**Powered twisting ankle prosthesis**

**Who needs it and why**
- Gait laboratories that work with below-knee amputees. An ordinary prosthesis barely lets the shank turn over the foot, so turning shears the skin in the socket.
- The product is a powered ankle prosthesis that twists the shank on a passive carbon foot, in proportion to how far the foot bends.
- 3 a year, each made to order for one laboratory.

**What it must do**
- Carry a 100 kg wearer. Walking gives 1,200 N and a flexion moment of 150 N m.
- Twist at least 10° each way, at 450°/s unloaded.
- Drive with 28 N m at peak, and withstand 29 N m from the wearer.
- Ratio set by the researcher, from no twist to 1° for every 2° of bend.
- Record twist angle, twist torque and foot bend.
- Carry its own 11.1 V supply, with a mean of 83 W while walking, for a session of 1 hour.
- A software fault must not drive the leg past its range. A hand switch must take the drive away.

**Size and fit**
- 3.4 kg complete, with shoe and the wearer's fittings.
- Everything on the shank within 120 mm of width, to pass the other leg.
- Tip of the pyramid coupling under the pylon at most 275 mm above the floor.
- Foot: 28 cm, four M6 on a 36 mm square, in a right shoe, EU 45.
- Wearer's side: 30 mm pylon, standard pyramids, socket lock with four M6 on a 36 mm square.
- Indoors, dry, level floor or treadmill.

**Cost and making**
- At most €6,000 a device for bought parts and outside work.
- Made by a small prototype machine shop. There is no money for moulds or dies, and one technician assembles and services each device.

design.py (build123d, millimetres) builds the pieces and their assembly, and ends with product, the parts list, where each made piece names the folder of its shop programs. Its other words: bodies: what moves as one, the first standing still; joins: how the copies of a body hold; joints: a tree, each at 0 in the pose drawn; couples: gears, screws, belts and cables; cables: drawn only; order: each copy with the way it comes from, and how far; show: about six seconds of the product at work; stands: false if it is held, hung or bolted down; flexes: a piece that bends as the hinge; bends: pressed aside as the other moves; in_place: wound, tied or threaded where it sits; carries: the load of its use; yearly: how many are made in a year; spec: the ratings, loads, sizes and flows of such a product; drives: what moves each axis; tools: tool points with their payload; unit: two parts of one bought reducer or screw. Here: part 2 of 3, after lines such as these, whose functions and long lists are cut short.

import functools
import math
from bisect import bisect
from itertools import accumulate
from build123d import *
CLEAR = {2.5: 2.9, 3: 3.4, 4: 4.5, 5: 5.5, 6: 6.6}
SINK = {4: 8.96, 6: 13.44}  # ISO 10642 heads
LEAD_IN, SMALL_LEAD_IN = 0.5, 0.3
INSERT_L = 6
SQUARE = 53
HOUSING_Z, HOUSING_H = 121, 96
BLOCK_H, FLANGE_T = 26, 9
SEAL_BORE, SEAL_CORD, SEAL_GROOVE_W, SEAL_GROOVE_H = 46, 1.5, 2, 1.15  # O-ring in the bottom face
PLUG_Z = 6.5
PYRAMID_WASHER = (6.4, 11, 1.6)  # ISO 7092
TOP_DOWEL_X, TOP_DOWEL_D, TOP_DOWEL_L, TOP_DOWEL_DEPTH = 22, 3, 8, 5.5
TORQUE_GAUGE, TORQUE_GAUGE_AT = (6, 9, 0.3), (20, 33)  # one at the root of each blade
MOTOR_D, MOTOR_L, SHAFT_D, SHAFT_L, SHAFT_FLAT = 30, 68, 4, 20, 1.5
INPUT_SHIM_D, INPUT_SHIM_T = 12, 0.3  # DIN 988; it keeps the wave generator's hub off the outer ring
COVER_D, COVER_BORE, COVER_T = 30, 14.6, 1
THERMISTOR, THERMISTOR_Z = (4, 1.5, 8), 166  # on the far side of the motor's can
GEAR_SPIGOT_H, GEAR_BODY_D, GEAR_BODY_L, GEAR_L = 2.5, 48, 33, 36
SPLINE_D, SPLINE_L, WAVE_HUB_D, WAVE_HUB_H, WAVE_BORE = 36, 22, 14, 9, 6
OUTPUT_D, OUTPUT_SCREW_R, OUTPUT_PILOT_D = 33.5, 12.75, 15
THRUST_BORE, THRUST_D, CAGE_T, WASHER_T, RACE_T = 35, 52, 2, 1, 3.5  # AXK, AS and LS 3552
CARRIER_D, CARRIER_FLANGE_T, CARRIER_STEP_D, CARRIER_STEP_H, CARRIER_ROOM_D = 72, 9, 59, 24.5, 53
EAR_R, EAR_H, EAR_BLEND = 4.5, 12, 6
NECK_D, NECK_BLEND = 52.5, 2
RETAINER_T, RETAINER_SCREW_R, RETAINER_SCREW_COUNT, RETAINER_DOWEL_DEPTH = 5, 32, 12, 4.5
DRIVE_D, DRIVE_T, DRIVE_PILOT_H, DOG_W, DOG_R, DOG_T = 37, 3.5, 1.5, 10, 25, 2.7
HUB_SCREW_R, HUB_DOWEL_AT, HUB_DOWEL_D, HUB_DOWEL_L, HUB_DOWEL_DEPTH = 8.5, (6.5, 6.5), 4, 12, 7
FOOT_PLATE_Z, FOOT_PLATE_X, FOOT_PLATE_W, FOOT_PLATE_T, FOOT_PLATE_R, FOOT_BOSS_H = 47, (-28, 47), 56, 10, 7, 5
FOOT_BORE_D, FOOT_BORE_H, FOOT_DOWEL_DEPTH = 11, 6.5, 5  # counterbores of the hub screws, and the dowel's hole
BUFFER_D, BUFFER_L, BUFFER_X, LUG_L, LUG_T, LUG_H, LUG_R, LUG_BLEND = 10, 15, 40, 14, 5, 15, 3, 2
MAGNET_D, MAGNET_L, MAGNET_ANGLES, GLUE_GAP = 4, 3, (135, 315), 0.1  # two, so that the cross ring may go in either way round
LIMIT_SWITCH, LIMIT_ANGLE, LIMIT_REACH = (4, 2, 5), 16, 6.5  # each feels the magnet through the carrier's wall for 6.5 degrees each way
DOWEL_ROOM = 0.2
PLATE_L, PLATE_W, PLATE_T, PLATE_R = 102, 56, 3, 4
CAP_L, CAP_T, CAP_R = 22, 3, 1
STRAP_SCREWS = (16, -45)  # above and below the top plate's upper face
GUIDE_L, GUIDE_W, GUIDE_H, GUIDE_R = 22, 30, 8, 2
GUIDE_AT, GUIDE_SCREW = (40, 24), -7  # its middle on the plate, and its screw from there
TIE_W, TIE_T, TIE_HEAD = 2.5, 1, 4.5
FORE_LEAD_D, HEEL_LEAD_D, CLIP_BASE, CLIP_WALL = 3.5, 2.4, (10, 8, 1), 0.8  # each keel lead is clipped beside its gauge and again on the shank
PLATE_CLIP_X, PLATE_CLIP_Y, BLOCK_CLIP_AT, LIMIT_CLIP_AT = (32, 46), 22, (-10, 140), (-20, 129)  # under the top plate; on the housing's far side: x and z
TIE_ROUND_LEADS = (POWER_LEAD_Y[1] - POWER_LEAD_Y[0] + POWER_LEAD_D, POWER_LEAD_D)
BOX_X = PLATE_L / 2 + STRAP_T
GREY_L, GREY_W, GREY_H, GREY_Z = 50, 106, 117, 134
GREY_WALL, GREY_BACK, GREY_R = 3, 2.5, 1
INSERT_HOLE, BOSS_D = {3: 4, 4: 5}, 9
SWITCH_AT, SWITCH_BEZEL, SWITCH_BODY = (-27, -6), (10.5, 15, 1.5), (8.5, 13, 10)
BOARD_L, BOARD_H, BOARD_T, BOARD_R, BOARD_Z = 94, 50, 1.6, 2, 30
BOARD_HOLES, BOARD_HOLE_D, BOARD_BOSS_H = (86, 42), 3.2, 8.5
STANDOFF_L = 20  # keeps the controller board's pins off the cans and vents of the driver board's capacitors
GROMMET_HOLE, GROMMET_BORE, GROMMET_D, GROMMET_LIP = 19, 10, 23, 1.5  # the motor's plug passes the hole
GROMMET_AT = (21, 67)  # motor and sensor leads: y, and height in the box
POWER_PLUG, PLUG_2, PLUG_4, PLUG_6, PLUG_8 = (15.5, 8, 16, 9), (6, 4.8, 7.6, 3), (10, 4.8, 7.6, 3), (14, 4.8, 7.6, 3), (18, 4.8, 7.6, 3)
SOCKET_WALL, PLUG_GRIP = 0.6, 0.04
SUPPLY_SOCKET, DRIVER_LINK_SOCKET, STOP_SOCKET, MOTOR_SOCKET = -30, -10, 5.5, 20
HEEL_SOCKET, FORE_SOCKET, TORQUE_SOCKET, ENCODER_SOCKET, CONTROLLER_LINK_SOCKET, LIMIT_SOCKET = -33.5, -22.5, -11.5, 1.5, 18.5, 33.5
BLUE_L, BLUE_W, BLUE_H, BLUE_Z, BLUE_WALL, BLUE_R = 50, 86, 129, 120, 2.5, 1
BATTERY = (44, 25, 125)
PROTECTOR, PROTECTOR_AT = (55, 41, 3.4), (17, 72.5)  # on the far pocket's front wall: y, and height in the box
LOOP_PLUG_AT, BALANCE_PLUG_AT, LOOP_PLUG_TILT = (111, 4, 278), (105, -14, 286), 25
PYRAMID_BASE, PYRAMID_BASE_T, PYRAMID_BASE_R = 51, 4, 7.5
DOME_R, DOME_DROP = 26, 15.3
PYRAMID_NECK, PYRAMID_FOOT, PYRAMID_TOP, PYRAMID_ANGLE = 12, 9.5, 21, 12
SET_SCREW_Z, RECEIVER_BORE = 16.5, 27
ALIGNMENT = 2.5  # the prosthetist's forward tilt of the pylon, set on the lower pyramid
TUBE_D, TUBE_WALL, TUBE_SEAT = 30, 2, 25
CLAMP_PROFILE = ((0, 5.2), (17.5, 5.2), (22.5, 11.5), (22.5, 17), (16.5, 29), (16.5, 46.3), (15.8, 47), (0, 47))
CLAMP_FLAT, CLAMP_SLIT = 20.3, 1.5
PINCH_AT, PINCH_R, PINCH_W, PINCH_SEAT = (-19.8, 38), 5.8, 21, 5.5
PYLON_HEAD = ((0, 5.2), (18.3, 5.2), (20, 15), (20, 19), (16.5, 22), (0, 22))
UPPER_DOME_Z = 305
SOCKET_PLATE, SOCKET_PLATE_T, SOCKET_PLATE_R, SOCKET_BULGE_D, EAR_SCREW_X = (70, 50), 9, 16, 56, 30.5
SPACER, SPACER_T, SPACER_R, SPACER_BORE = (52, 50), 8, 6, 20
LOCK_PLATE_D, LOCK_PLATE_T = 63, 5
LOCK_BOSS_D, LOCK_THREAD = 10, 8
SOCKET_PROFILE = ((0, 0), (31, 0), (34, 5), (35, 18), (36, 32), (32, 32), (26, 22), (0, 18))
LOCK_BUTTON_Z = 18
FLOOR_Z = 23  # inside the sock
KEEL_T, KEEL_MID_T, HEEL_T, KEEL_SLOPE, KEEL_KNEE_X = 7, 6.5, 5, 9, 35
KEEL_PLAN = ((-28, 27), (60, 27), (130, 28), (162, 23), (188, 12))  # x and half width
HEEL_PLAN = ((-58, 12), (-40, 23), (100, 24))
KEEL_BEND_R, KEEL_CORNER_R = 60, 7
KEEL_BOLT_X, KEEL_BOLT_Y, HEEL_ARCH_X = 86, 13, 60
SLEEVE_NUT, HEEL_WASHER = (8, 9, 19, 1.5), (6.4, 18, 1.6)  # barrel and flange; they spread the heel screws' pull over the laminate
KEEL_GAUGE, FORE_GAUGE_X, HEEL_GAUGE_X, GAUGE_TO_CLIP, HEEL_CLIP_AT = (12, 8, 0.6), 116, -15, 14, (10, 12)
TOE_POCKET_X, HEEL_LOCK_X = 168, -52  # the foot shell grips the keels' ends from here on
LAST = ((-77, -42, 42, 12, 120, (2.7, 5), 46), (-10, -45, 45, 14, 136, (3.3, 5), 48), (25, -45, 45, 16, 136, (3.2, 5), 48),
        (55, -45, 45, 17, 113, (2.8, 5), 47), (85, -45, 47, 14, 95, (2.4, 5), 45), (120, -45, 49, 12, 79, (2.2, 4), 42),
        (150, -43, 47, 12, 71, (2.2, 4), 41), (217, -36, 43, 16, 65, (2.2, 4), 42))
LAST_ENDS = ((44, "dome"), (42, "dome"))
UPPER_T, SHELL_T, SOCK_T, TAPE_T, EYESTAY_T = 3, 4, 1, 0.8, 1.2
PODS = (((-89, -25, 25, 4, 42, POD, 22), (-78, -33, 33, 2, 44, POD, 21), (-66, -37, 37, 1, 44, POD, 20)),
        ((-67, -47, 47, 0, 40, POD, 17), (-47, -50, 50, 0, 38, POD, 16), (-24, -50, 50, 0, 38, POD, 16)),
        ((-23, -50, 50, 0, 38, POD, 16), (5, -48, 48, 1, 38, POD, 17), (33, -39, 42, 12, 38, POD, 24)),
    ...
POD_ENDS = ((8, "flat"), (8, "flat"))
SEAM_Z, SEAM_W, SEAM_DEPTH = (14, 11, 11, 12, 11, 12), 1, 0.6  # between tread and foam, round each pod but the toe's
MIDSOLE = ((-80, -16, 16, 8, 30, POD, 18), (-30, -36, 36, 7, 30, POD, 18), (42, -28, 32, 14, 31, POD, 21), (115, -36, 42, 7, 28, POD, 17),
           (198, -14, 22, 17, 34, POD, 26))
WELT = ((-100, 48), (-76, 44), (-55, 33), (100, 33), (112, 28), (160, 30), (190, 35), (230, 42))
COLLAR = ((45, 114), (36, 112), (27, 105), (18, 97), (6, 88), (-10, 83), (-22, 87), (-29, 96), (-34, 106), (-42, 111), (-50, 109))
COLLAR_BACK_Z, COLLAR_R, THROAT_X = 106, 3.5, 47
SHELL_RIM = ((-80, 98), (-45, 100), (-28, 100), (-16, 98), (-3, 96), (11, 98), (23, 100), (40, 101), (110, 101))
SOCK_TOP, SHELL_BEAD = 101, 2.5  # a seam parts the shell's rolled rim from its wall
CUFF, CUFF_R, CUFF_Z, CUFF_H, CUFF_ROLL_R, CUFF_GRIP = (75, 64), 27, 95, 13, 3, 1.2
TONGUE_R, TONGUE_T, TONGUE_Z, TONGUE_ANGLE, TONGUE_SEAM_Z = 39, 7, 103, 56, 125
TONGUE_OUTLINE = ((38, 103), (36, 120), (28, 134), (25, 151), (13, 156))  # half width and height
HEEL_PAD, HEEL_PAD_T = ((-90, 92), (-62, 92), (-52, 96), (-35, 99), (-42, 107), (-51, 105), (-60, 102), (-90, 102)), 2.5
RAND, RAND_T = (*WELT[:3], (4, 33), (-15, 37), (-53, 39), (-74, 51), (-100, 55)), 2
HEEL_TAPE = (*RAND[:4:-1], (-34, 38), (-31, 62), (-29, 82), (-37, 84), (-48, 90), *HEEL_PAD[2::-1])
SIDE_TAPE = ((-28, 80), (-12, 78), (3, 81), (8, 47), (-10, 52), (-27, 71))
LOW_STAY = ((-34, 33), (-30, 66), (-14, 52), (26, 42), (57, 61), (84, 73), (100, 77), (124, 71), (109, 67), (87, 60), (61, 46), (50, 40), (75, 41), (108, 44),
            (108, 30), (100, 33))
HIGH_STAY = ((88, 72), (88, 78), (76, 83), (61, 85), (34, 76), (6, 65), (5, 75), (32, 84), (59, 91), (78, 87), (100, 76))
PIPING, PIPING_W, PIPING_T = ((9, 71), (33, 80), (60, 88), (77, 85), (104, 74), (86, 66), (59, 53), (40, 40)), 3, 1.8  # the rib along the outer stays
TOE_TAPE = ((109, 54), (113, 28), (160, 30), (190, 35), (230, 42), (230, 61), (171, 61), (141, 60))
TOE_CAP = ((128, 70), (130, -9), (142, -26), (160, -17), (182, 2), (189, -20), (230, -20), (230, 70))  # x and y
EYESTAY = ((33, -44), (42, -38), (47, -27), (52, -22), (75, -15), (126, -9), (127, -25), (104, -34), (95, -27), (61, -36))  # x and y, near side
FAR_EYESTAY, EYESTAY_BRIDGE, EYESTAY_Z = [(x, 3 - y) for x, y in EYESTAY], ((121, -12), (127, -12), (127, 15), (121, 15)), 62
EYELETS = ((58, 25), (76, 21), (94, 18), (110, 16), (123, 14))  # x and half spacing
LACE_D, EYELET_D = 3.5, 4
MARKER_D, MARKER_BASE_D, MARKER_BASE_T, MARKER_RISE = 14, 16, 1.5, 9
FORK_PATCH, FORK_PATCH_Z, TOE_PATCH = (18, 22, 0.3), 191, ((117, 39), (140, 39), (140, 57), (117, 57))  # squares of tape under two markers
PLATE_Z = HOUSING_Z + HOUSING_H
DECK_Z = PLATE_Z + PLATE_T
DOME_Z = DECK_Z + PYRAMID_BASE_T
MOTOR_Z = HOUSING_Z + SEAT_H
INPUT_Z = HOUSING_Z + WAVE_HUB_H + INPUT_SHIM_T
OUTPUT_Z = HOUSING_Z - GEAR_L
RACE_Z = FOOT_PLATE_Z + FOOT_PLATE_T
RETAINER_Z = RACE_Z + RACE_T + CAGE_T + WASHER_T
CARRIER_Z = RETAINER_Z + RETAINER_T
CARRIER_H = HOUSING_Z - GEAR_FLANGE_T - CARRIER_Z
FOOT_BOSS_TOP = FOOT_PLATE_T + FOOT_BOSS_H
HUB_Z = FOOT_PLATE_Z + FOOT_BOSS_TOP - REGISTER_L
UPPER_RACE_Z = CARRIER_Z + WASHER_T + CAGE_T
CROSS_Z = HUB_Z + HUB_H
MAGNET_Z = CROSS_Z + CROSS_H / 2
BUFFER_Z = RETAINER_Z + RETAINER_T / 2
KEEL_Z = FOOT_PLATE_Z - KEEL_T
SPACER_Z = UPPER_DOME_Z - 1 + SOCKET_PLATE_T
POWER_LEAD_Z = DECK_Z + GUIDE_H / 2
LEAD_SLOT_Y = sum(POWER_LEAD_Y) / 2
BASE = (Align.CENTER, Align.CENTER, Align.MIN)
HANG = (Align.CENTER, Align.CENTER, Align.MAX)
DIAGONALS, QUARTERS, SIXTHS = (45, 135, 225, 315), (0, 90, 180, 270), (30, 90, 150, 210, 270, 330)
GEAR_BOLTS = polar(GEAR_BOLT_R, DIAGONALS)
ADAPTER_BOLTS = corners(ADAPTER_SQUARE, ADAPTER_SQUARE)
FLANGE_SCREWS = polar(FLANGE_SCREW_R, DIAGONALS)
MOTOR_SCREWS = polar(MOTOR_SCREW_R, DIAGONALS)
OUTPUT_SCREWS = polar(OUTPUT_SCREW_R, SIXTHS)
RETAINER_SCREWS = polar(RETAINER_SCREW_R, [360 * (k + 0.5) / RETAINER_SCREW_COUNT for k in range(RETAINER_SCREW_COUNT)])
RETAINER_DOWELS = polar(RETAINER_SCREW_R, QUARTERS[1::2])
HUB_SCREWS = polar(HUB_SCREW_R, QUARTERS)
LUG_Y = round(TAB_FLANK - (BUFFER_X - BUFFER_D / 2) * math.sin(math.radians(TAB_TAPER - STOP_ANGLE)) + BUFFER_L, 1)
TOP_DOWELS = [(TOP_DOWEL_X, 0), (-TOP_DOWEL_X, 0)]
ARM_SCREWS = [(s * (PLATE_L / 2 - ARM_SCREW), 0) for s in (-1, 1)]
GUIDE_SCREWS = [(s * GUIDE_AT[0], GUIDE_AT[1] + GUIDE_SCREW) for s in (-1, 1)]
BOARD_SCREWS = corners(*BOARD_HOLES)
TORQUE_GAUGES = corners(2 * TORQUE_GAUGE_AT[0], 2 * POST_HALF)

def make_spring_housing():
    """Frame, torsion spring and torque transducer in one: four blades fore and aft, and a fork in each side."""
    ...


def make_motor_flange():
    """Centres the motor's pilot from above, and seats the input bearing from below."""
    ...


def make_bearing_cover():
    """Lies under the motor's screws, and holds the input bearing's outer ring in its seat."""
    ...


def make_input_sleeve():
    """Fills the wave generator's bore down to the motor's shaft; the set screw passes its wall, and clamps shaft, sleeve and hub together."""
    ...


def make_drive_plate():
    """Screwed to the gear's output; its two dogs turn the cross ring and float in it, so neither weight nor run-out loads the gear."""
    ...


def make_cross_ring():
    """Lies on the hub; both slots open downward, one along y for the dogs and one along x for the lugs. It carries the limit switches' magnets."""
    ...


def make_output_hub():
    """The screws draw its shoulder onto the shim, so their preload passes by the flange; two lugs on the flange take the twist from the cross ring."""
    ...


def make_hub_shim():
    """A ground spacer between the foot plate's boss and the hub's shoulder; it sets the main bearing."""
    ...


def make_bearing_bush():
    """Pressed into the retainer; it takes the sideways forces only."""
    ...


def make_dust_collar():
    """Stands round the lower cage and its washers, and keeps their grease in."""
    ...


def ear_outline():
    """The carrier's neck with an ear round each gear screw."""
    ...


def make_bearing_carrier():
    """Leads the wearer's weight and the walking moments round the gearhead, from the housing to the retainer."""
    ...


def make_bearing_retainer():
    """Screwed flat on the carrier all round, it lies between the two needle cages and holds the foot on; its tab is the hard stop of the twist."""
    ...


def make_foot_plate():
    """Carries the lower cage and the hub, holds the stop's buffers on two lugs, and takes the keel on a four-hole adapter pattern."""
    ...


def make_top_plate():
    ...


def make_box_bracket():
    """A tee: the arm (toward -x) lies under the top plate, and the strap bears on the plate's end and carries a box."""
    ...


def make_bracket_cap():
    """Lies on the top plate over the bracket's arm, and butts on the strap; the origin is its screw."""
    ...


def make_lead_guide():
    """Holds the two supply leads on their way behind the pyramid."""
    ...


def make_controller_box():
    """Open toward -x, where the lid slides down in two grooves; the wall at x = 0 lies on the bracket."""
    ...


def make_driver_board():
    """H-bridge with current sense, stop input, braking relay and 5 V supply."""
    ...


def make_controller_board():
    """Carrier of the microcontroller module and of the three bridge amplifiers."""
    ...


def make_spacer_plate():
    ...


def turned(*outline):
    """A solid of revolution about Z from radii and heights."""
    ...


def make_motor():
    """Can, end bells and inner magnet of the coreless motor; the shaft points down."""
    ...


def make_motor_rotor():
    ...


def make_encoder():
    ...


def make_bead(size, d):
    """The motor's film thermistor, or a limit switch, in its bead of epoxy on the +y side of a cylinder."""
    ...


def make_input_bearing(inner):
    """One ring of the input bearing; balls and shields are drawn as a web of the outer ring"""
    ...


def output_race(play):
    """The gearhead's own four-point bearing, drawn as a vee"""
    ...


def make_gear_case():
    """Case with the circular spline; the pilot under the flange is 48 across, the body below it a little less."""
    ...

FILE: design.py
def make_flexspline():
    """Toothed cup and output flange; the teeth are left out"""
    with BuildPart() as cup:
        add(turned((0, -SPLINE_L), (SPLINE_D / 2 - 0.6, -SPLINE_L), (SPLINE_D / 2 - 0.6, -1), (SPLINE_D / 2, -1), (SPLINE_D / 2, -SPLINE_L - 2),
                   (OUTPUT_D / 2, -SPLINE_L - 2),
                   *output_race(0), (OUTPUT_D / 2, -GEAR_L), (OUTPUT_PILOT_D / 2, -GEAR_L), (OUTPUT_PILOT_D / 2, 2 - GEAR_L), (0, 2 - GEAR_L)))
        with Locations([(x, y, -GEAR_L) for x, y in OUTPUT_SCREWS]):
            Cylinder(4 / 2, 8, align=BASE, mode=Mode.SUBTRACT)
    return cup.part


def make_wave_generator():
    """The input bearing sets its height. Cam, thin bearing and the Oldham coupling between cam and hub are drawn as one disc"""
    bore = WAVE_BORE / 2
    with BuildPart() as wave:
        add(turned((bore, -8), (SPLINE_D / 2 - 0.65, -8), (SPLINE_D / 2 - 0.65, -1.5), (WAVE_HUB_D / 2, -1.5), (WAVE_HUB_D / 2, WAVE_HUB_H),
                   (bore + SMALL_LEAD_IN, WAVE_HUB_H), (bore, WAVE_HUB_H - SMALL_LEAD_IN)))
        with BuildSketch(Plane.XZ):
            with Locations((0, PLUG_Z)):
                Circle(3 / 2)
        extrude(amount=WAVE_HUB_D, mode=Mode.SUBTRACT)
    return wave.part


def make_stop_buffer():
    """z = 0 is the face that bears on the lug; the stud points to -z."""
    return turned((0, -LUG_T), (4 / 2, -LUG_T), (4 / 2, 0), (BUFFER_D / 2, 0), (BUFFER_D / 2, BUFFER_L), (0, BUFFER_L))


# ======== Bought prosthetic fittings

def dome_and_pyramid():
    """Standard male pyramid on its spherical seat; z = 0 is the foot of the dome."""
    with BuildPart() as male:
        with Locations((0, 0, -DOME_DROP)):
            Sphere(DOME_R, arc_size1=math.degrees(math.asin(DOME_DROP / DOME_R)), align=None)
        with BuildSketch(Plane.XY.offset(PYRAMID_FOOT - 1)):
            neck = PYRAMID_NECK - 2 * math.tan(math.radians(PYRAMID_ANGLE))
            Rectangle(neck, neck)
        extrude(amount=PYRAMID_TOP - PYRAMID_FOOT + 1, taper=-PYRAMID_ANGLE)
    return male.part


def set_screw_places(length):
    """The receiver's four set screws stand square to the pyramid's faces."""
    face = PYRAMID_NECK / 2 + (SET_SCREW_Z - PYRAMID_FOOT) * math.tan(math.radians(PYRAMID_ANGLE))
    return [Rot(0, 0, a) * Pos(face, 0, SET_SCREW_Z) * Rot(0, 90 + PYRAMID_ANGLE, 0) * Pos(0, 0, length) for a in QUARTERS]


def receiver_room():
    """What a standard pyramid receiver leaves free: seat, bore and four M8 holes."""
    with BuildPart() as room:
        with Locations((0, 0, -DOME_DROP)):
            Sphere(DOME_R)
        Cylinder(RECEIVER_BORE / 2, TUBE_SEAT, align=BASE)
        with Locations(set_screw_places(0)):
            Cylinder(8 / 2, 20, align=BASE)
    return room.part


def make_pyramid_adapter():
    male = dome_and_pyramid()
    with BuildPart() as adapter:
        with BuildSketch():
            RectangleRounded(PYRAMID_BASE, PYRAMID_BASE, PYRAMID_BASE_R)
        extrude(amount=-PYRAMID_BASE_T)
        fillet(adapter.faces().sort_by(Axis.Z)[-1].edges(), 0.7)
        add(male)
        with Locations(ADAPTER_BOLTS):
            CounterSinkHole(CLEAR[6] / 2, SINK[6] / 2, PYRAMID_BASE_T, 90)
            Cylinder(SINK[6] / 2, PYRAMID_FOOT, align=BASE, mode=Mode.SUBTRACT)
    return adapter.part


def make_tube_clamp():
    room, cup = receiver_room(), turned(*CLAMP_PROFILE)
    with BuildPart() as clamp:
        add(cup)
        with PolarLocations(CLAMP_FLAT, 4, 45):
            Box(10, 30, 60, align=(Align.MIN, Align.CENTER, Align.MIN), mode=Mode.SUBTRACT)
        with BuildSketch(Plane.XZ):
            with Locations(PINCH_AT):
                Circle(PINCH_R)
                Polygon((-2, -PINCH_R + 0.4), (8, -8.5), (8, 8.5), (-2, PINCH_R - 0.4), align=None)
        extrude(amount=PINCH_W / 2, both=True)
        add(room, mode=Mode.SUBTRACT)
        with Locations((0, 0, TUBE_SEAT)):
            Cylinder(TUBE_D / 2, 30, align=BASE, mode=Mode.SUBTRACT)
        with Locations((0, 0, TUBE_SEAT + 3)):
            Box(30, CLAMP_SLIT, 30, align=(Align.MAX, Align.CENTER, Align.MIN), mode=Mode.SUBTRACT)
        with Locations(Pos(PINCH_AT[0], -PINCH_W / 2, PINCH_AT[1]) * Rot(90, 0, 0)):
            CounterBoreHole(CLEAR[5] / 2, 9 / 2, PINCH_W / 2 - PINCH_SEAT, PINCH_W / 2)
            Hole(5 / 2, PINCH_W)
    return clamp.part


def make_pylon():
    """Tube with a receiver bonded on, cut to the wearer's length; it hangs from the upper dome."""
    room, head = receiver_room(), turned(*PYLON_HEAD)
    length = UPPER_DOME_Z - DOME_Z - TUBE_SEAT
    with BuildPart() as pylon:
        add(head)
        with Locations((0, 0, PYRAMID_TOP)):
            Cylinder(TUBE_D / 2, length - PYRAMID_TOP, align=BASE)
        add(room, mode=Mode.SUBTRACT)
        with Locations((0, 0, TUBE_SEAT)):
            Cylinder(TUBE_D / 2 - TUBE_WALL, length, align=BASE, mode=Mode.SUBTRACT)
    return pylon.part


def make_socket_plate():
    male = dome_and_pyramid()
    with BuildPart() as plate:
        with BuildSketch(Plane.XY.offset(1)):
            RectangleRounded(*SOCKET_PLATE, SOCKET_PLATE_R)
            Circle(SOCKET_BULGE_D / 2)
        extrude(amount=-SOCKET_PLATE_T)
        add(male)
        with Locations([(x, y, -1) for x, y in ADAPTER_BOLTS]):
            CounterSinkHole(CLEAR[6] / 2, SINK[6] / 2, SOCKET_PLATE_T, 90)
            Cylinder(SINK[6] / 2, PYRAMID_FOOT, align=BASE, mode=Mode.SUBTRACT)
        with Locations((EAR_SCREW_X, 0, 1), (-EAR_SCREW_X, 0, 1)):
            Hole(4 / 2, SOCKET_PLATE_T)
    return plate.part


def make_lock_plate():
    with BuildPart() as plate:
        Cylinder(LOCK_PLATE_D / 2, LOCK_PLATE_T, align=BASE)
        fillet(plate.edges().sort_by(Axis.Z)[0], 1.5)
        with Locations(ADAPTER_BOLTS):
            Cylinder(LOCK_BOSS_D / 2, LOCK_THREAD, align=BASE)
            Cylinder(6 / 2, LOCK_THREAD, align=BASE, mode=Mode.SUBTRACT)
    return plate.part


def make_socket_end():
    """The wearer's socket is drawn only as far as its pin lock"""
    cup = turned(*SOCKET_PROFILE)
    with BuildPart() as end:
        add(cup)
        with Locations(Pos(0, -30, LOCK_BUTTON_Z) * Rot(90, 0, 0)):
            Cone(14, 11.5, 9, align=BASE)
            with Locations((0, 0, 9)):
                Hole(9, 3)
            Cylinder(6, 11, align=BASE)
        with Locations(ADAPTER_BOLTS):
            Cylinder(LOCK_BOSS_D / 2, LOCK_THREAD - LOCK_PLATE_T, align=BASE, mode=Mode.SUBTRACT)
    return end.part


# ======== Bought foot: keels, sock, shell and shoe

def keel_under(x):
    """Height of the forefoot keel's underside on its straight, sloping length."""
    return KEEL_Z - (x - KEEL_KNEE_X) * math.tan(math.radians(KEEL_SLOPE))


def on_keel(x, y, lift):
    return Pos(x, y, keel_under(x)) * Rot(0, KEEL_SLOPE, 0) * Pos(0, 0, lift)


KEEL_RISE, HEEL_RISE = (t / math.cos(math.radians(KEEL_SLOPE)) for t in (KEEL_MID_T, HEEL_T))
KEEL_BALL_X = KEEL_KNEE_X + (KEEL_Z - FLOOR_Z) / math.tan(math.radians(KEEL_SLOPE))
HEEL_ARCH = ((HEEL_ARCH_X, keel_under(HEEL_ARCH_X) - HEEL_RISE), (0, FLOOR_Z))
HEEL_END = ((-60, FLOOR_Z + 5), (-42, FLOOR_Z))
TOE_TOP = ((KEEL_BALL_X + 14, keel_under(KEEL_BALL_X + 14) + KEEL_RISE), (190, FLOOR_Z + 10.5))


def keel(under, over, plan):
    """A carbon leaf between two lines, trimmed to its plan."""
    with BuildPart() as leaf:
        with BuildSketch(Plane.XZ):
            with BuildLine():
                FilletPolyline(*under, radius=KEEL_BEND_R)
                FilletPolyline(*over, radius=KEEL_BEND_R)
                Line(under[0], over[0])
                Line(under[-1], over[-1])
            make_face()
        extrude(amount=40, both=True)
        with BuildSketch() as outline:
            Polygon(*[(x, -y) for x, y in plan], *plan[::-1], align=None)
            fillet(outline.vertices(), KEEL_CORNER_R)
        extrude(amount=80, mode=Mode.INTERSECT)
    return leaf.part


def make_forefoot_keel():
    knee = KEEL_KNEE_X - (KEEL_T - KEEL_RISE) / math.tan(math.radians(KEEL_SLOPE))
    leaf = keel(((-30, KEEL_Z), (KEEL_KNEE_X, KEEL_Z), (KEEL_BALL_X, FLOOR_Z), (160, FLOOR_Z), (190, FLOOR_Z + 8)),
                ((-30, FOOT_PLATE_Z), (knee, FOOT_PLATE_Z), *TOE_TOP), KEEL_PLAN)
    with BuildPart() as fore:
        add(leaf)
        with Locations((KEEL_BOLT_X + 20, 0)):  # split toe
            Box(100, 3, 100, align=(Align.MIN, Align.CENTER, Align.MIN), mode=Mode.SUBTRACT)
        with Locations([Pos(x, y, KEEL_Z) * Rot(180, 0, 0) for x, y in ADAPTER_BOLTS]):
            CounterSinkHole(CLEAR[6] / 2, SINK[6] / 2, KEEL_T, 90)
        with Locations([on_keel(KEEL_BOLT_X, s * KEEL_BOLT_Y, 0) for s in (-1, 1)]):
            Cylinder((SLEEVE_NUT[0] + DOWEL_ROOM) / 2, 3 * KEEL_T, mode=Mode.SUBTRACT)
    return fore.part


def make_heel_keel():
    under = (*HEEL_END, *HEEL_ARCH[::-1], (102, keel_under(102) - HEEL_RISE))
    leaf = keel(under, [(x, z + HEEL_RISE) for x, z in under], HEEL_PLAN)
    with BuildPart() as heel:
        add(leaf)
        with Locations([on_keel(KEEL_BOLT_X, s * KEEL_BOLT_Y, 0) for s in (-1, 1)]):
            Cylinder((SLEEVE_NUT[0] + DOWEL_ROOM) / 2, 3 * KEEL_T, mode=Mode.SUBTRACT)
    return heel.part


def make_sleeve_nut():
    """z = 0 is the face of the flange that bears on the heel keel."""
    barrel, length, flange, thick = SLEEVE_NUT
    return turned((6 / 2, -thick), (flange / 2, -thick), (flange / 2, 0), (barrel / 2, 0), (barrel / 2, length), (6 / 2, length))


def section(x, y0, y1, z0, z1, n, mid):
    y, half, edges = (y0 + y1) / 2, (y1 - y0) / 2, []
    for high, power in zip((z1 - mid, z0 - mid), n):
        turns = [k * math.pi / 400 for k in range(401)]
        rise = [abs(math.sin(t)) ** (2 / power) if 0 < k < 400 else 0 for k, t in enumerate(turns)]
        fine = [Vector(x, y + half * math.copysign(abs(math.cos(t)) ** (2 / power), math.cos(t)), mid + high * r) for t, r in zip(turns, rise)]
        run = [0, *accumulate((b - a).length for a, b in zip(fine, fine[1:]))]
        spots = [(bisect(run, s := run[-1] * k / 12) - 1, s) for k in range(1, 12)]
        points = [fine[0], *(fine[i] + (fine[i + 1] - fine[i]) * ((s - run[i]) / (run[i + 1] - run[i])) for i, s in spots), fine[-1]]
        ways = [Vector(0, 0, math.copysign(run[-1] / 12, way * high)) for way in (1, -1)]
        edges.append(Edge.make_spline(points, ways, parameters=list(range(13)), scale=False))
    return Wire(edges)


def rounded(row, depth, how):
    """Rows that close an end over depth: as a "dome", or "flat" with an edge of that radius."""
    x, y0, y1, z0, z1, n, mid = row
    y, out = (y0 + y1) / 2, []
    for f in (0.12, 0.2, 0.3, 0.4, 0.5, 0.6, 0.7, 0.8, 0.87, 0.93, 0.97, 0.99, 1):
        k, edge = (f, 0) if how == "dome" else (1, abs(depth) * (1 - f))
        out.append((x + depth * (1 - math.sqrt(1 - f * f)), y + (y0 - y) * k + edge, y + (y1 - y) * k - edge, mid + (z0 - mid) * k + edge,
                    mid + (z1 - mid) * k - edge, n, mid))
    return out


def even(rows, count):
    """Rows at even steps, on curves that pass through the given ones and never overshoot them."""
    flat = [(*r[:5], *r[5], r[6]) for r in rows]
    steps = [math.hypot(b[0] - a[0], max(abs(v - u) for u, v in zip(a[1:5], b[1:5]))) for a, b in zip(flat, flat[1:])]
    rates = [[(v - u) / h for u, v in zip(a, b)] for a, b, h in zip(flat, flat[1:], steps)]
    slopes = [rates[0], *([2 * p * q / (p + q) if p * q > 0 else 0 for p, q in zip(a, b)] for a, b in zip(rates, rates[1:])), rates[-1]]
    out = []
    for i in range(count):
        s, k = i * sum(steps) / (count - 1), 0
        while k < len(steps) - 1 and s > steps[k]:
            s, k = s - steps[k], k + 1
        t, h = s / steps[k], steps[k]
        r = [(1 + 2 * t) * (1 - t) ** 2 * a + t * (1 - t) ** 2 * h * p + t * t * (3 - 2 * t) * b + t * t * (t - 1) * h * q
             for a, b, p, q in zip(flat[k], flat[k + 1], slopes[k], slopes[k + 1])]
        out.append((*r[:5], (r[5], r[6]), r[7]))
    return out


@functools.cache
def body(rows, start, end, wall=0.0, count=28):
    """A smooth solid along X through rows (x, y0, y1, z0, z1, n, mid), closed at both ends; wall moves its skin inward."""
    near = lambda k: (rows[max(k - 1, 0)], rows[min(k + 1, len(rows) - 1)])
    slope = lambda k, i: (near(k)[1][i] - near(k)[0][i]) / (near(k)[1][0] - near(k)[0][0])
    laid = [(r[0], *(r[i] + wall * math.hypot(1, slope(k, i)) * (1 if i % 2 else -1) for i in range(1, 5)), *r[5:]) for k, r in enumerate(rows)]
    first = rounded((laid[0][0] + wall, *laid[0][1:]), start[0] - wall, start[1])
    last = rounded((laid[-1][0] - wall, *laid[-1][1:]), wall - end[0], end[1])
    return Solid.make_loft([section(*r) for r in even(first + laid[1:-1] + last[::-1], count)])


def last(wall):
    return body(LAST, *LAST_ENDS, wall)


def on_last(wall, start, way):
    """The place where a line from outside meets the last, with z along its normal."""
    point, normal = last(wall).find_intersection_points(Axis(start, way))[0]
    return Location(Plane(point, z_dir=normal if normal.dot(Vector(way)) < 0 else -normal))


def across(outline, near=-80, far=80):
    """A side outline (x, z), drawn across the shoe."""
    with BuildPart() as prism:
        with BuildSketch(Plane.XZ.offset(-far)):
            Polygon(*outline, align=None)
        extrude(amount=far - near, dir=(0, -1, 0))
    return prism.part


def upright(outline, low):
    """A plan outline (x, y), drawn up from a height."""
    with BuildPart() as prism:
        with BuildSketch(Plane.XY.offset(low)):
            Polygon(*outline, align=None)
        extrude(amount=100, dir=(0, 0, 1))
    return prism.part


def above(z):
    return Solid.make_box(400, 200, 200, Plane((-150, -100, z)))


def foot_room(wall, layer):
    """The hollow inside a wall, with its toe pocket and heel lock; layer is what lies between it and the keels."""
    on = lambda line, x, rise=0: (x, line[0][1] + rise + (x - line[0][0]) * (line[1][1] - line[0][1]) / (line[1][0] - line[0][0]))
    toe, heel = KEEL_PLAN[-1][0], HEEL_PLAN[0][0]
    front = (on(TOE_TOP, TOE_POCKET_X), on(TOE_TOP, toe), (toe, 0), (240, 0), (240, 100), (TOE_POCKET_X, 100))
    rear = (on(HEEL_END, HEEL_LOCK_X, HEEL_RISE), on(HEEL_END, heel, HEEL_RISE), (heel, 0), (-100, 0), (-100, 90), (-75, 90))
    return (last(wall) & above(FLOOR_Z - layer)) - across([(x + layer, z + layer) for x, z in front]) - across([(x - layer, z + layer) for x, z in rear])


def make_foot_sock():
    """Woven sock over the keels; it lines the foot shell."""
    outside, room = foot_room(UPPER_T + SHELL_T, SOCK_T), foot_room(UPPER_T + SHELL_T + SOCK_T, 0)
    with BuildPart() as sock:
        add(outside)
        add(above(SOCK_TOP), mode=Mode.SUBTRACT)
        add(room, mode=Mode.SUBTRACT)
    return sock.part


def make_sock_cuff():
    """The sock's cuff is turned over round the carrier's neck and ears; the loose knit between it and the sock is left out"""
    ears = ear_outline()
    with BuildPart() as cuff:
        for wall, mode in ((0, Mode.ADD), (SOCK_T, Mode.SUBTRACT)):
            with BuildPart(mode=mode) as roll:
                with BuildSketch(Plane.XY.offset(CUFF_Z + wall)):
                    RectangleRounded(CUFF[0] - 2 * wall, CUFF[1] - 2 * wall, CUFF_R - wall)
                extrude(amount=CUFF_H - 2 * wall)
                fillet(roll.edges().filter_by(Plane.XY), CUFF_ROLL_R - wall)
        with Locations((0, 0, CUFF_Z)):
            Cylinder((NECK_D - CUFF_GRIP) / 2, CUFF_H, align=BASE, mode=Mode.SUBTRACT)
        with BuildSketch(Plane.XY.offset(CARRIER_Z + CARRIER_H - EAR_H)):
            add(ears)
            offset(amount=0.3)
        extrude(amount=EAR_H, mode=Mode.SUBTRACT)
    return cuff.part


def over_rim(drop):
    """All that lies above a line so far under the shell's rim."""
    with BuildPart() as prism:
        with BuildSketch(Plane.XZ.shift_origin((0, 0, -drop))):
            with BuildLine():
                Spline(*SHELL_RIM[:-1])
                Polyline(*SHELL_RIM[-2:], (SHELL_RIM[-1][0], 160), (SHELL_RIM[0][0], 160), SHELL_RIM[0])
            make_face()
        extrude(amount=80, both=True)
    return prism.part


def make_foot_shell():
    room, opening = foot_room(UPPER_T + SHELL_T, SOCK_T), over_rim(0)
    seam = over_rim(SHELL_BEAD + SEAM_W) - over_rim(SHELL_BEAD) - last(UPPER_T + SEAM_DEPTH)
    with BuildPart() as shell:
        add(last(UPPER_T))
        for cut in (opening, seam, room):
            add(cut, mode=Mode.SUBTRACT)
    return shell.part


def make_shoe_sole():
    """Seven foam pods on a midsole, with flex grooves between them and a gap under the arch."""
    over = across((*WELT, (WELT[-1][0], 80), (WELT[0][0], 80)))
    with BuildPart() as sole:
        add(body(MIDSOLE, *POD_ENDS))
        for rows, z in zip(PODS, SEAM_Z):
            seam = above(z) - above(z + SEAM_W) - body(rows, *POD_ENDS, SEAM_DEPTH, 20)
            add(body(rows, *POD_ENDS, count=20) - seam)
        add(body(PODS[-1], *POD_ENDS, count=20))
        add(over, mode=Mode.SUBTRACT)
        add(last(0), mode=Mode.SUBTRACT)
    return sole.part


def make_shoe_upper():
    with BuildPart() as upper:
        add(last(0))
        with BuildSketch(Plane.XZ):
            with BuildLine():
                edge = Spline(*COLLAR, (-63, COLLAR_BACK_Z), (-80, COLLAR_BACK_Z - 4))
                Polyline(edge @ 1, (-80, 160), (COLLAR[0][0], 160), edge @ 0)
            make_face()
            offset(amount=THROAT_X - COLLAR[0][0] + 0.5)
        extrude(amount=80, both=True, mode=Mode.SUBTRACT)
        add(last(UPPER_T), mode=Mode.SUBTRACT)
    return upper.part


def make_shoe_collar():
    """The padded roll round the opening."""
    side = lambda s: [on_last(-TAPE_T, (x, s * 100, z), (0, -s, 0)).position for x, z in COLLAR[1:]]
    points = [*side(-1), on_last(-TAPE_T, (-120, 0, COLLAR_BACK_Z), (1, 0, 0)).position, *side(1)[::-1]]
    with BuildPart() as collar:
        with BuildLine():
            path = Spline(*points)
        with BuildSketch(Plane(path @ 0, z_dir=path % 0)):
            Circle(COLLAR_R)
        sweep()
    return collar.part


def make_shoe_tongue():
    """It stands up in front of the housing, and curls round its corners."""
    with BuildPart() as tongue:
        with BuildSketch(Plane.XZ.rotated((0, 0, -TONGUE_ANGLE))):
            with Locations((TONGUE_R, TONGUE_Z)):
                RectangleRounded(TONGUE_T, 62, 3, align=Align.MIN)
            with Locations((TONGUE_R + TONGUE_T, TONGUE_SEAM_Z)):
                Circle(SEAM_W, mode=Mode.SUBTRACT)
        revolve(axis=Axis.Z, revolution_arc=2 * TONGUE_ANGLE)
        with BuildSketch(Plane.YZ):
            with BuildLine():
                edge = Spline(*TONGUE_OUTLINE, *[(-y, z) for y, z in TONGUE_OUTLINE[::-1]])
                Polyline(edge @ 1, (0, TONGUE_Z - 10), edge @ 0)
            make_face()
        extrude(amount=60, mode=Mode.INTERSECT)
    return tongue.part


def patch(thickness, *regions):
    """A layer that lies on the shoe's upper within those regions."""
    with BuildPart() as layer:
        for region in regions:
            add(region)
        add(last(-thickness), mode=Mode.INTERSECT)
        add(last(0), mode=Mode.SUBTRACT)
    return layer.part


def make_shoe_eyestay():
    """The lace stay: one U of leather on both sides of the throat."""
    leather = patch(EYESTAY_T, *[upright(outline, EYESTAY_Z) for outline in (EYESTAY, FAR_EYESTAY, EYESTAY_BRIDGE)])
    with BuildPart() as stay:
        add(leather)
        with Locations([(x, side * half + 1, EYESTAY_Z) for x, half in EYELETS for side in (-1, 1)]):
            Cylinder(EYELET_D / 2, 100, align=BASE, mode=Mode.SUBTRACT)
    return stay.part


def make_shoe_overlay(side):
    """The leather stays that are sewn onto the mesh, on the outer (-1) or inner (1) side; the outer ones carry a piping."""
    stays = [across(stay, *sorted((12 * side, 80 * side))) for stay in ((LOW_STAY, HIGH_STAY) if side < 0 else (LOW_STAY,))]
    others = [upright(EYESTAY if side < 0 else FAR_EYESTAY, EYESTAY_Z), across(SIDE_TAPE, far=-20), across(RAND)]
    with BuildPart() as piping:
        with BuildSketch(Plane.XZ.offset(12)):
            with BuildLine():
                FilletPolyline(*PIPING, radius=PIPING_W)
                offset(amount=PIPING_W / 2)
            make_face()
        extrude(amount=60)
        add(last(-PIPING_T), mode=Mode.INTERSECT)
    with BuildPart() as overlay:
        add(stays)
        add(last(-TAPE_T), mode=Mode.INTERSECT)
        if side < 0:
            add(piping.part)
        for cut in (*others, last(0)):
            add(cut, mode=Mode.SUBTRACT)
    return overlay.part


def make_shoe_heel_pad():
    return patch(HEEL_PAD_T, across(HEEL_PAD))


def make_shoe_rand():
    """The moulded strip round the heel, where upper and sole meet."""
    return patch(RAND_T, across(RAND))


def make_heel_tape():
    return patch(TAPE_T, across(HEEL_TAPE))


def make_side_tape():
    return patch(TAPE_T, across(SIDE_TAPE, far=-20))


def make_toe_tape():
    return patch(TAPE_T, across(TOE_TAPE), upright(TOE_CAP, 50))


def make_toe_patch():
    with BuildPart() as layer:
        add(across(TOE_PATCH, far=-20))
        add(last(-2 * TAPE_T), mode=Mode.INTERSECT)
        add(last(-TAPE_T), mode=Mode.SUBTRACT)
    return layer.part


# ======== Small bought parts

def make_marker_base():
    return turned((0, 0), (MARKER_BASE_D / 2, 0), (MARKER_BASE_D / 2, 1), (2, MARKER_BASE_T), (2, MARKER_RISE - MARKER_D / 2 + 0.5),
                  (0, MARKER_RISE - MARKER_D / 2 + 0.5))

def make_marker_ball():
    with BuildPart() as ball:
        with Locations((0, 0, MARKER_RISE)):
            Sphere(MARKER_D / 2)
        Cylinder(MARKER_D / 2, MARKER_RISE - MARKER_D / 2 + 0.5, align=BASE, mode=Mode.SUBTRACT)
    return ball.part


def make_block(size, radius=0.0):
    """Battery, gauges, protection board and fuse holder, each drawn as a block that stands on z = 0"""
    with BuildPart() as block:
        Box(*size, align=BASE)
        if radius:
            fillet(block.edges().filter_by(Axis.Z), radius)
    return block.part


def keyed(width, thick):
    """Two cut corners let a plug in one way only."""
    with BuildSketch() as outline:
        Rectangle(width, thick)
        chamfer(outline.vertices().group_by(Axis.X)[-1], thick / 4)
    return outline.sketch


def make_plug(width, thick, depth, grip):
    """z = 0 is the socket's mouth; the lead leaves toward +z."""
    outside, nose = keyed(width, thick), keyed(width - 2 * SOCKET_WALL + PLUG_GRIP, thick - 2 * SOCKET_WALL + PLUG_GRIP)
    with BuildPart() as plug:
        extrude(outside, amount=grip)
        extrude(nose, amount=-depth / 2)
    return plug.part


def make_socket(width, thick, depth, _):
    outside, nose = keyed(width, thick), keyed(width - 2 * SOCKET_WALL, thick - 2 * SOCKET_WALL)
    with BuildPart() as socket:
        extrude(outside, amount=-depth)
        extrude(nose, amount=-depth / 2, mode=Mode.SUBTRACT)
    return socket.part


def make_stop_switch():
    with BuildPart() as switch:
        Box(*SWITCH_BODY, align=HANG)
        Box(*SWITCH_BEZEL, align=BASE)
        with BuildSketch(Plane.YZ):
            Polygon((-5, 0), (5, 0), (5, 3.2), (0, 2), (-5, 1.8), align=None)
        extrude(amount=3.2, both=True)
        with BuildSketch(Plane.YZ):
            side, panel = SWITCH_BODY[1] / 2, SWITCH_BEZEL[2] - GREY_WALL
            Polygon((-side - 0.65, panel), (-side, panel - 5), (side, panel - 5), (side + 0.65, panel), align=None)
        extrude(amount=2, both=True)
        with Locations((0, -3, -SWITCH_BODY[2]), (0, 3, -SWITCH_BODY[2])):
            Box(3.7, 0.6, 6, align=HANG)
    return switch.part


def make_grommet():
    bore, hole, rim = GROMMET_BORE / 2, GROMMET_HOLE / 2, GROMMET_D / 2
    return turned((bore, -GROMMET_LIP), (rim - 1, -GROMMET_LIP), (rim, 0), (hole, 0), (hole, GREY_BACK), (rim, GREY_BACK), (rim - 1, GREY_BACK + GROMMET_LIP),
                  (bore, GREY_BACK + GROMMET_LIP))


def make_standoff():
    with BuildPart() as standoff:
        with BuildSketch():
            RegularPolygon(5.5 / 2, 6, major_radius=False)
        extrude(amount=STANDOFF_L)
        Cylinder(3 / 2, 6, align=HANG)
        with Locations((0, 0, STANDOFF_L)):
            Hole(3 / 2, 7)
    return standoff.part


def make_ring(bore, outside, height):
    """Washers, shims and needle cages."""
    return turned((bore / 2, 0), (outside / 2, 0), (outside / 2, height), (bore / 2, height))


def make_cable_tie(length, width):
    """Drawn tight round a bundle that fills a slot of that size."""
    with BuildPart() as tie:
        with BuildSketch():
            RectangleRounded(length + 2 * TIE_T, width + 2 * TIE_T, 0.49 * width + TIE_T)
            with Locations((0, width / 2)):
                Rectangle(TIE_HEAD, 0.8 * TIE_HEAD, align=(Align.CENTER, Align.MIN))
            RectangleRounded(length, width, 0.49 * width, mode=Mode.SUBTRACT)
        extrude(amount=TIE_W)
    return tie.part


def make_cable_clip(d):
    """A sprung loop on an adhesive base; the lead runs along x."""
    with BuildPart() as clip:
        Box(*CLIP_BASE, align=BASE)
        with BuildSketch(Plane.YZ):
            with Locations((0, CLIP_BASE[2] + d / 2)):
                Circle(d / 2 + CLIP_WALL)
                Circle(d / 2, mode=Mode.SUBTRACT)
                Rectangle(d / 2, d, align=(Align.CENTER, Align.MIN), mode=Mode.SUBTRACT)
        extrude(amount=CLIP_BASE[0] / 4, both=True)
    return clip.part


def make_nut():
    with BuildPart() as nut:
        with BuildSketch():
            RegularPolygon(10 / 2, 6, major_radius=False)
            Circle(6 / 2, mode=Mode.SUBTRACT)
        extrude(amount=5.2)
        add(turned((0, 0), (5, 0), (6, 0.8), (6, 4.4), (5, 5.2), (0, 5.2)), mode=Mode.INTERSECT)
    return nut.part


def make_dowel(d, length):
    return turned((0, 0), (0.4 * d, 0), (d / 2, 0.1 * d), (d / 2, length - 0.1 * d), (0.4 * d, length), (0, length))


def make_magnet():
    with BuildPart() as magnet:
        Cylinder(MAGNET_D / 2, MAGNET_L, align=BASE)
        chamfer(magnet.edges().filter_by(GeomType.CIRCLE), 0.15)
    return magnet.part


def make_o_ring():
    with BuildPart() as ring:
        Torus((SEAL_BORE + SEAL_CORD) / 2, SEAL_CORD / 2)
    return ring.part


def make_screw(kind, d, length):
    """Socket screws: "cap" ISO 4762, "button" ISO 7380, "sunk" ISO 10642, "set" ISO 4026."""
    r, cap = d / 2, {2.5: 4.5, 3: 5.5, 4: 7, 5: 8.5, 6: 10, 8: 13}[d] / 2
    head, key = {"cap": ([(r, 0), (cap, 0), (cap, 0.9 * d), (cap - 0.1 * d, d)], 0.8 * d),
                 "button": ([(r, 0), (0.95 * d, 0), (0.95 * d, 0.08 * d), (0.86 * d, 0.22 * d), (0.65 * d, 0.42 * d), (0.39 * d, 0.55 * d)], 0.62 * d),
                 "sunk": ([(r, -0.62 * d), (1.12 * d, 0)], 0.65 * d),
                 "set": ([(r, 0)], 0.5 * d)}[kind]
    top, tip = head[-1][1], min(0.12 * d, 0.6)
    shape = turned((0, -length), (r - tip, -length), (r, tip - length), *head, (0, top))
    with BuildPart() as screw:
        add(shape)
        with BuildSketch(Plane.XY.offset(top)):
            RegularPolygon(key / 2, 6, major_radius=False)
        extrude(amount=-0.45 * d, mode=Mode.SUBTRACT)
    return screw.part


# ======== Places
UP, DOWN = Rot(0, 0, 0), Rot(180, 0, 0)
FORE, AFT, NEAR, FAR = Rot(0, 90, 0), Rot(0, -90, 0), Rot(90, 0, 0), Rot(-90, 0, 0)  # where a part's +z points
TIE_FORE, TIE_AFT = FORE * Rot(0, 0, 90), AFT * Rot(0, 0, -90)  # round leads along x, with the head up
GREY_AT, BLUE_AT = Pos(-BOX_X, 0, GREY_Z), Pos(BOX_X, 0, BLUE_Z)
LEAN = Pos(0, 0, DOME_Z - DOME_DROP) * Rot(0, ALIGNMENT, 0) * Pos(0, 0, DOME_DROP - DOME_Z)
LOWER_DOME, UPPER_DOME = LEAN * Pos(0, 0, DOME_Z), LEAN * Pos(0, 0, UPPER_DOME_Z) * DOWN
DRIVER_X = -BOX_X - GREY_BACK - BOARD_BOSS_H
CONTROLLER_X = DRIVER_X - BOARD_T - STANDOFF_L
BOARD_TOP = GREY_Z + BOARD_Z + BOARD_H / 2
LOOP_PLUG = Pos(LOOP_PLUG_AT) * Rot(0, 90 - LOOP_PLUG_TILT, 0) * Rot(0, 0, 90)
BALANCE_PLUG = Pos(BALANCE_PLUG_AT) * Rot(0, 90 - LOOP_PLUG_TILT, 0) * Rot(0, 0, 90)
GROMMET_Y, GROMMET_Z = GROMMET_AT[0], GREY_Z + GROMMET_AT[1]
PROTECTOR_X, PROTECTOR_Z = BOX_X + BLUE_L - BLUE_WALL, BLUE_Z + PROTECTOR_AT[1]
BATTERY_TOP = BLUE_Z + BLUE_WALL + BATTERY[2]
HEEL_TILT = math.degrees(math.atan2(HEEL_ARCH[0][1] - FLOOR_Z, HEEL_ARCH[0][0]))
HEEL_GAUGE = Pos(HEEL_GAUGE_X, 0, FLOOR_Z + HEEL_RISE)
FORE_GAUGES = [on_keel(FORE_GAUGE_X, s * KEEL_BOLT_Y, KEEL_MID_T) for s in (-1, 1)]
FORE_CLIPS = [*[p * Pos(GAUGE_TO_CLIP, 0) for p in FORE_GAUGES], *[Pos(x, PLATE_CLIP_Y, PLATE_Z) * Rot(0, 0, 90) * DOWN for x in PLATE_CLIP_X]]
HEEL_CLIPS = [Pos(0, 0, FLOOR_Z + HEEL_RISE) * Rot(0, -HEEL_TILT, 0) * Pos(*HEEL_CLIP_AT) * Rot(0, 0, 90), Pos(BLOCK_CLIP_AT[0], SQUARE / 2, BLOCK_CLIP_AT[1]) * FAR]
LIMIT_CLIP = Pos(LIMIT_CLIP_AT[0], SQUARE / 2, LIMIT_CLIP_AT[1]) * FAR * Rot(0, 0, -90)
HEEL_BOLTS = [on_keel(KEEL_BOLT_X, s * KEEL_BOLT_Y, 0) for s in (-1, 1)]
DOGS_ACROSS = Rot(0, 0, 90)
MAGNETS = [Rot(0, 0, a) * Pos(THRUST_D / 2 - MAGNET_L - GLUE_GAP, 0, MAGNET_Z) * FORE for a in MAGNET_ANGLES]
LIMIT_SWITCHES = [Pos(0, 0, MAGNET_Z) * Rot(0, 0, MAGNET_ANGLES[0] + side * (LIMIT_ANGLE + LIMIT_REACH) - 90) for side in (-1, 1)]


def run_in(place, face, tip=3.4):
    """A set screw of the tilted receiver, run in until the edge of its tip meets that face of the pyramid."""
    screw, wall = Plane(place), Plane(face)
    slant = screw.z_dir.dot(wall.z_dir)
    gap = (screw.origin - wall.origin).dot(wall.z_dir) - tip * math.sqrt(max(1 - slant ** 2, 0))
    return place * Pos(0, 0, -gap / slant)


LOWER_SET_SCREWS = [run_in(LOWER_DOME * p, Pos(0, 0, DOME_Z) * p) * Pos(0, 0, 14) for p in set_screw_places(0)]
UPPER_SET_SCREWS = [UPPER_DOME * p for p in set_screw_places(12)]


def board_at(x):
    """A board stands upright with its parts toward the lid; its +x is the product's -y."""
    return Location(Plane((x, 0, GREY_Z + BOARD_Z), x_dir=(0, -1, 0), z_dir=(-1, 0, 0)))


def plug_at(x, socket, size):
    """A plug in a socket on the upper edge of the board at x; its z points up its lead."""
    return Pos(x - BOARD_T - size[1] / 2, -socket, BOARD_TOP) * Rot(0, 0, 90)


def plug_end(x, socket, size, aside=0.0):
    return tuple((plug_at(x, socket, size) * Pos(aside, 0, size[3])).position)


def at(points, z, turn=UP):
    return [Pos(x, y, z) * turn for x, y in points]


POWER_SOCKETS = [plug_at(DRIVER_X, socket, POWER_PLUG) for socket in (SUPPLY_SOCKET, MOTOR_SOCKET)]
LINK_SOCKETS = [plug_at(DRIVER_X, DRIVER_LINK_SOCKET, PLUG_8), plug_at(CONTROLLER_X, CONTROLLER_LINK_SOCKET, PLUG_8)]
SENSOR_SOCKETS = [plug_at(CONTROLLER_X, socket, PLUG_4) for socket in (HEEL_SOCKET, FORE_SOCKET, TORQUE_SOCKET, LIMIT_SOCKET)]


if __name__ == "__main__":
    nut, bracket, cap, guide = make_nut(), make_box_bracket(), make_bracket_cap(), make_lead_guide()
    cage, thrust_washer, race = (make_ring(THRUST_BORE, THRUST_D, t) for t in (CAGE_T, WASHER_T, RACE_T))
    m3_insert, m4_insert = (turned((d / 2, 0), (d / 2, -INSERT_L), (INSERT_HOLE[d] / 2, -INSERT_L), (INSERT_HOLE[d] / 2, 0)) for d in (3, 4))
    strap_screws = [(s, DECK_Z + z) for s in (-1, 1) for z in STRAP_SCREWS]
    markers = [Pos(0, -SQUARE / 2 - FORK_PATCH[2], 188) * NEAR, Pos(BOX_X + BLUE_L, 0, 235) * FORE,
               on_last(-TAPE_T, (-120, -4, 68), (1, 0, 0)), on_last(-TAPE_T, (-10, -100, 71), (0, 1, 0)),
               on_last(-2 * TAPE_T, (128, -100, 49), (0, 1, 0)), on_last(-TAPE_T, (150, 0, 150), (0, 0, -1))]
    assembly = Compound(children=[
        Pos(0, 0, HOUSING_Z) * make_spring_housing(),  # Spring housing-1
        *[Pos(x, y, HOUSING_Z + TORQUE_GAUGE_AT[1]) * (FAR if y > 0 else NEAR) * make_block(TORQUE_GAUGE) for x, y in TORQUE_GAUGES],  # Torque gauge
        Pos(0, 0, INPUT_Z) * make_motor_flange(),  # Motor flange-1
        *[p * make_screw("cap", 3, 12) for p in at(FLANGE_SCREWS, INPUT_Z, DOWN)],  # Flange screw
        Pos(0, 0, INPUT_Z) * make_input_bearing(inner=False),  # Input bearing outer ring-1
        Pos(0, 0, INPUT_Z) * make_input_bearing(inner=True),  # Input bearing inner ring-1
        Pos(0, 0, INPUT_Z) * make_input_sleeve(),  # Input sleeve-1
        Pos(0, 0, INPUT_Z - INPUT_SHIM_T) * make_ring(WAVE_BORE, INPUT_SHIM_D, INPUT_SHIM_T),  # Input shim-1
        Pos(0, 0, INPUT_Z - COVER_T) * make_bearing_cover(),  # Bearing cover-1
        Pos(0, 0, MOTOR_Z) * make_motor(),  # Motor-1
        Pos(0, 0, MOTOR_Z) * make_motor_rotor(),  # Motor rotor-1
        Pos(0, 0, MOTOR_Z + MOTOR_L) * make_encoder(),  # Motor encoder-1
        *[p * make_screw("cap", 2.5, 12) for p in at(MOTOR_SCREWS, INPUT_Z - COVER_T, DOWN)],  # Motor screw
        Pos(0, 0, THERMISTOR_Z) * make_bead(THERMISTOR, MOTOR_D),  # Motor thermistor-1
        Pos(0, 0, HOUSING_Z + SEAL_GROOVE_H / 2) * make_o_ring(),  # O-ring-1
        Pos(0, 0, HOUSING_Z) * make_gear_case(),  # Gear case-1
        Pos(0, 0, HOUSING_Z) * DOGS_ACROSS * make_flexspline(),  # Flexspline-1
        Pos(0, 0, HOUSING_Z) * make_wave_generator(),  # Wave generator-1
        Pos(0, -SHAFT_FLAT - 5, HOUSING_Z + PLUG_Z) * NEAR * make_screw("set", 3, 5),  # Shaft set screw-1
        Pos(0, -SQUARE / 2 + 0.5, HOUSING_Z + PLUG_Z) * NEAR * make_screw("set", 4, 4),  # Access plug-1
        Pos(0, 0, OUTPUT_Z - DRIVE_T) * DOGS_ACROSS * make_drive_plate(),  # Drive plate-1
        *[DOGS_ACROSS * p * make_screw("sunk", 4, 10) for p in at(OUTPUT_SCREWS, OUTPUT_Z - DRIVE_T, DOWN)],  # Output screw
        Pos(0, 0, CROSS_Z) * make_cross_ring(),  # Cross ring-1
        *[p * make_magnet() for p in MAGNETS],  # Limit magnet
        *[p * make_bead(LIMIT_SWITCH, CARRIER_STEP_D) for p in LIMIT_SWITCHES],  # Limit switch
        Pos(0, 0, HUB_Z) * make_output_hub(),  # Output hub-1
        Pos(*HUB_DOWEL_AT, HUB_Z + HUB_DOWEL_DEPTH - HUB_DOWEL_L) * make_dowel(HUB_DOWEL_D, HUB_DOWEL_L),  # Hub dowel-1
        *[Pos(0, 0, z) * race for z in (RACE_Z, UPPER_RACE_Z)],  # Bearing race
        *[Pos(0, 0, z) * cage for z in (RACE_Z + RACE_T, CARRIER_Z + WASHER_T)],  # Bearing cage
        *[Pos(0, 0, z) * thrust_washer for z in (RETAINER_Z - WASHER_T, CARRIER_Z)],  # Bearing washer
        Pos(0, 0, RETAINER_Z) * make_bearing_bush(),  # Bearing bush-1
        Pos(0, 0, FOOT_PLATE_Z + FOOT_BOSS_TOP) * make_hub_shim(),  # Hub shim-1
        Pos(0, 0, RACE_Z) * make_dust_collar(),  # Dust collar-1
        Pos(0, 0, CARRIER_Z) * make_bearing_carrier(),  # Bearing carrier-1
        *[p * make_dowel(TOP_DOWEL_D, TOP_DOWEL_L) for p in at(RETAINER_DOWELS, CARRIER_Z + RETAINER_DOWEL_DEPTH - TOP_DOWEL_L)],  # Retainer dowel
        Pos(0, 0, RETAINER_Z) * make_bearing_retainer(),  # Bearing retainer-1
        *[p * make_screw("cap", 4, 12) for p in at(RETAINER_SCREWS, RETAINER_Z, DOWN)],  # Retainer screw
        Pos(0, 0, FOOT_PLATE_Z) * make_foot_plate(),  # Foot plate-1
        *[p * make_screw("cap", 6, 20) for p in at(HUB_SCREWS, FOOT_PLATE_Z + FOOT_BORE_H, DOWN)],  # Hub screw
        *[Pos(BUFFER_X, s * LUG_Y, BUFFER_Z) * turn * make_stop_buffer() for s, turn in ((1, NEAR), (-1, FAR))],  # Stop buffer
        *[p * make_screw("cap", 5, 45) for p in at(GEAR_BOLTS, HOUSING_Z + BLOCK_H)],  # Gear screw
        *[p * make_dowel(TOP_DOWEL_D, TOP_DOWEL_L) for p in at(TOP_DOWELS, PLATE_Z - TOP_DOWEL_DEPTH)],  # Top dowel
        Pos(0, 0, PLATE_Z) * make_top_plate(),  # Top plate-1
        Pos(0, 0, DOME_Z) * make_pyramid_adapter(),  # Pyramid adapter-1
        *[p * make_screw("sunk", 6, 25) for p in at(ADAPTER_BOLTS, DOME_Z)],  # Pyramid screw
        *[p * make_ring(*PYRAMID_WASHER) for p in at(ADAPTER_BOLTS, PLATE_Z - FLANGE_T, DOWN)],  # Pyramid washer
        *[p * nut for p in at(ADAPTER_BOLTS, PLATE_Z - FLANGE_T - PYRAMID_WASHER[2], DOWN)],  # Pyramid nut
        LOWER_DOME * make_tube_clamp(),  # Tube clamp-1
        *[p * make_screw("set", 8, 14) for p in LOWER_SET_SCREWS],  # Lower set screw
        LOWER_DOME * Pos(PINCH_AT[0], -PINCH_SEAT, PINCH_AT[1]) * NEAR * make_screw("cap", 5, 16),  # Pinch screw-1
        UPPER_DOME * make_pylon(),  # Pylon-1
        *[p * make_screw("set", 8, 12) for p in UPPER_SET_SCREWS],  # Upper set screw
        UPPER_DOME * make_socket_plate(),  # Socket plate-1
        *[LEAN * p * make_screw("cap", 4, 8) for p in at([(EAR_SCREW_X, 0), (-EAR_SCREW_X, 0)], SPACER_Z)],  # Ear screw
        LEAN * Pos(0, 0, SPACER_Z) * make_spacer_plate(),  # Spacer plate-1
        *[LEAN * p * make_screw("sunk", 6, 22) for p in at(ADAPTER_BOLTS, UPPER_DOME_Z + 1, DOWN)],  # Socket screw
        LEAN * Pos(0, 0, SPACER_Z + SPACER_T) * make_lock_plate(),  # Lock plate-1
        LEAN * Pos(0, 0, SPACER_Z + SPACER_T + LOCK_PLATE_T) * make_socket_end(),  # Socket end-1
        *[Rot(0, 0, a) * Pos(PLATE_L / 2, 0, DECK_Z) * bracket for a in (180, 0)],  # Box bracket
        *[Rot(0, 0, a) * Pos(*ARM_SCREWS[1], DECK_Z) * cap for a in (180, 0)],  # Bracket cap
        *[p * make_screw("button", 4, 12) for p in at(ARM_SCREWS, DECK_Z + CAP_T)],  # Bracket screw
        *[Pos(s * PLATE_L / 2, 0, z) * (AFT if s > 0 else FORE) * make_screw("button", 4, 10) for s, z in strap_screws],  # Box screw
        *[Pos(s * BOX_X, 0, z) * (AFT if s > 0 else FORE) * m4_insert for s, z in strap_screws],  # Box insert
        *[Pos(s * GUIDE_AT[0], GUIDE_AT[1], DECK_Z) * guide for s in (-1, 1)],  # Lead guide
        *[p * make_ring(3.2, 9, 0.8) for p in at(GUIDE_SCREWS, DECK_Z + GUIDE_H)],  # Guide washer
        *[p * make_screw("cap", 3, 12) for p in at(GUIDE_SCREWS, DECK_Z + GUIDE_H + 0.8)],  # Guide screw
        *[Pos(s * (GUIDE_AT[0] - GUIDE_L / 2), LEAD_SLOT_Y, POWER_LEAD_Z) * turn * make_cable_tie(*TIE_ROUND_LEADS) for s, turn in ((-1, TIE_FORE), (1, TIE_AFT))],  # Lead tie
        GREY_AT * make_controller_box(),  # Controller box-1
        *[board_at(DRIVER_X) * p * m3_insert for p in at(BOARD_SCREWS, 0)],  # Board insert
        board_at(DRIVER_X) * make_driver_board(),  # Driver board-1
        *[board_at(DRIVER_X) * p * make_standoff() for p in at(BOARD_SCREWS, BOARD_T)],  # Standoff
        board_at(CONTROLLER_X) * make_controller_board(),  # Controller board-1
        *[board_at(CONTROLLER_X) * p * make_screw("button", 3, 6) for p in at(BOARD_SCREWS, BOARD_T)],  # Board screw
        GREY_AT * Pos(0, *GROMMET_AT) * AFT * make_grommet(),  # Grommet-1
        GREY_AT * Pos(-GREY_BACK - GROMMET_LIP, *GROMMET_AT) * TIE_AFT * make_cable_tie(GROMMET_BORE, GROMMET_BORE),  # Bundle tie-1
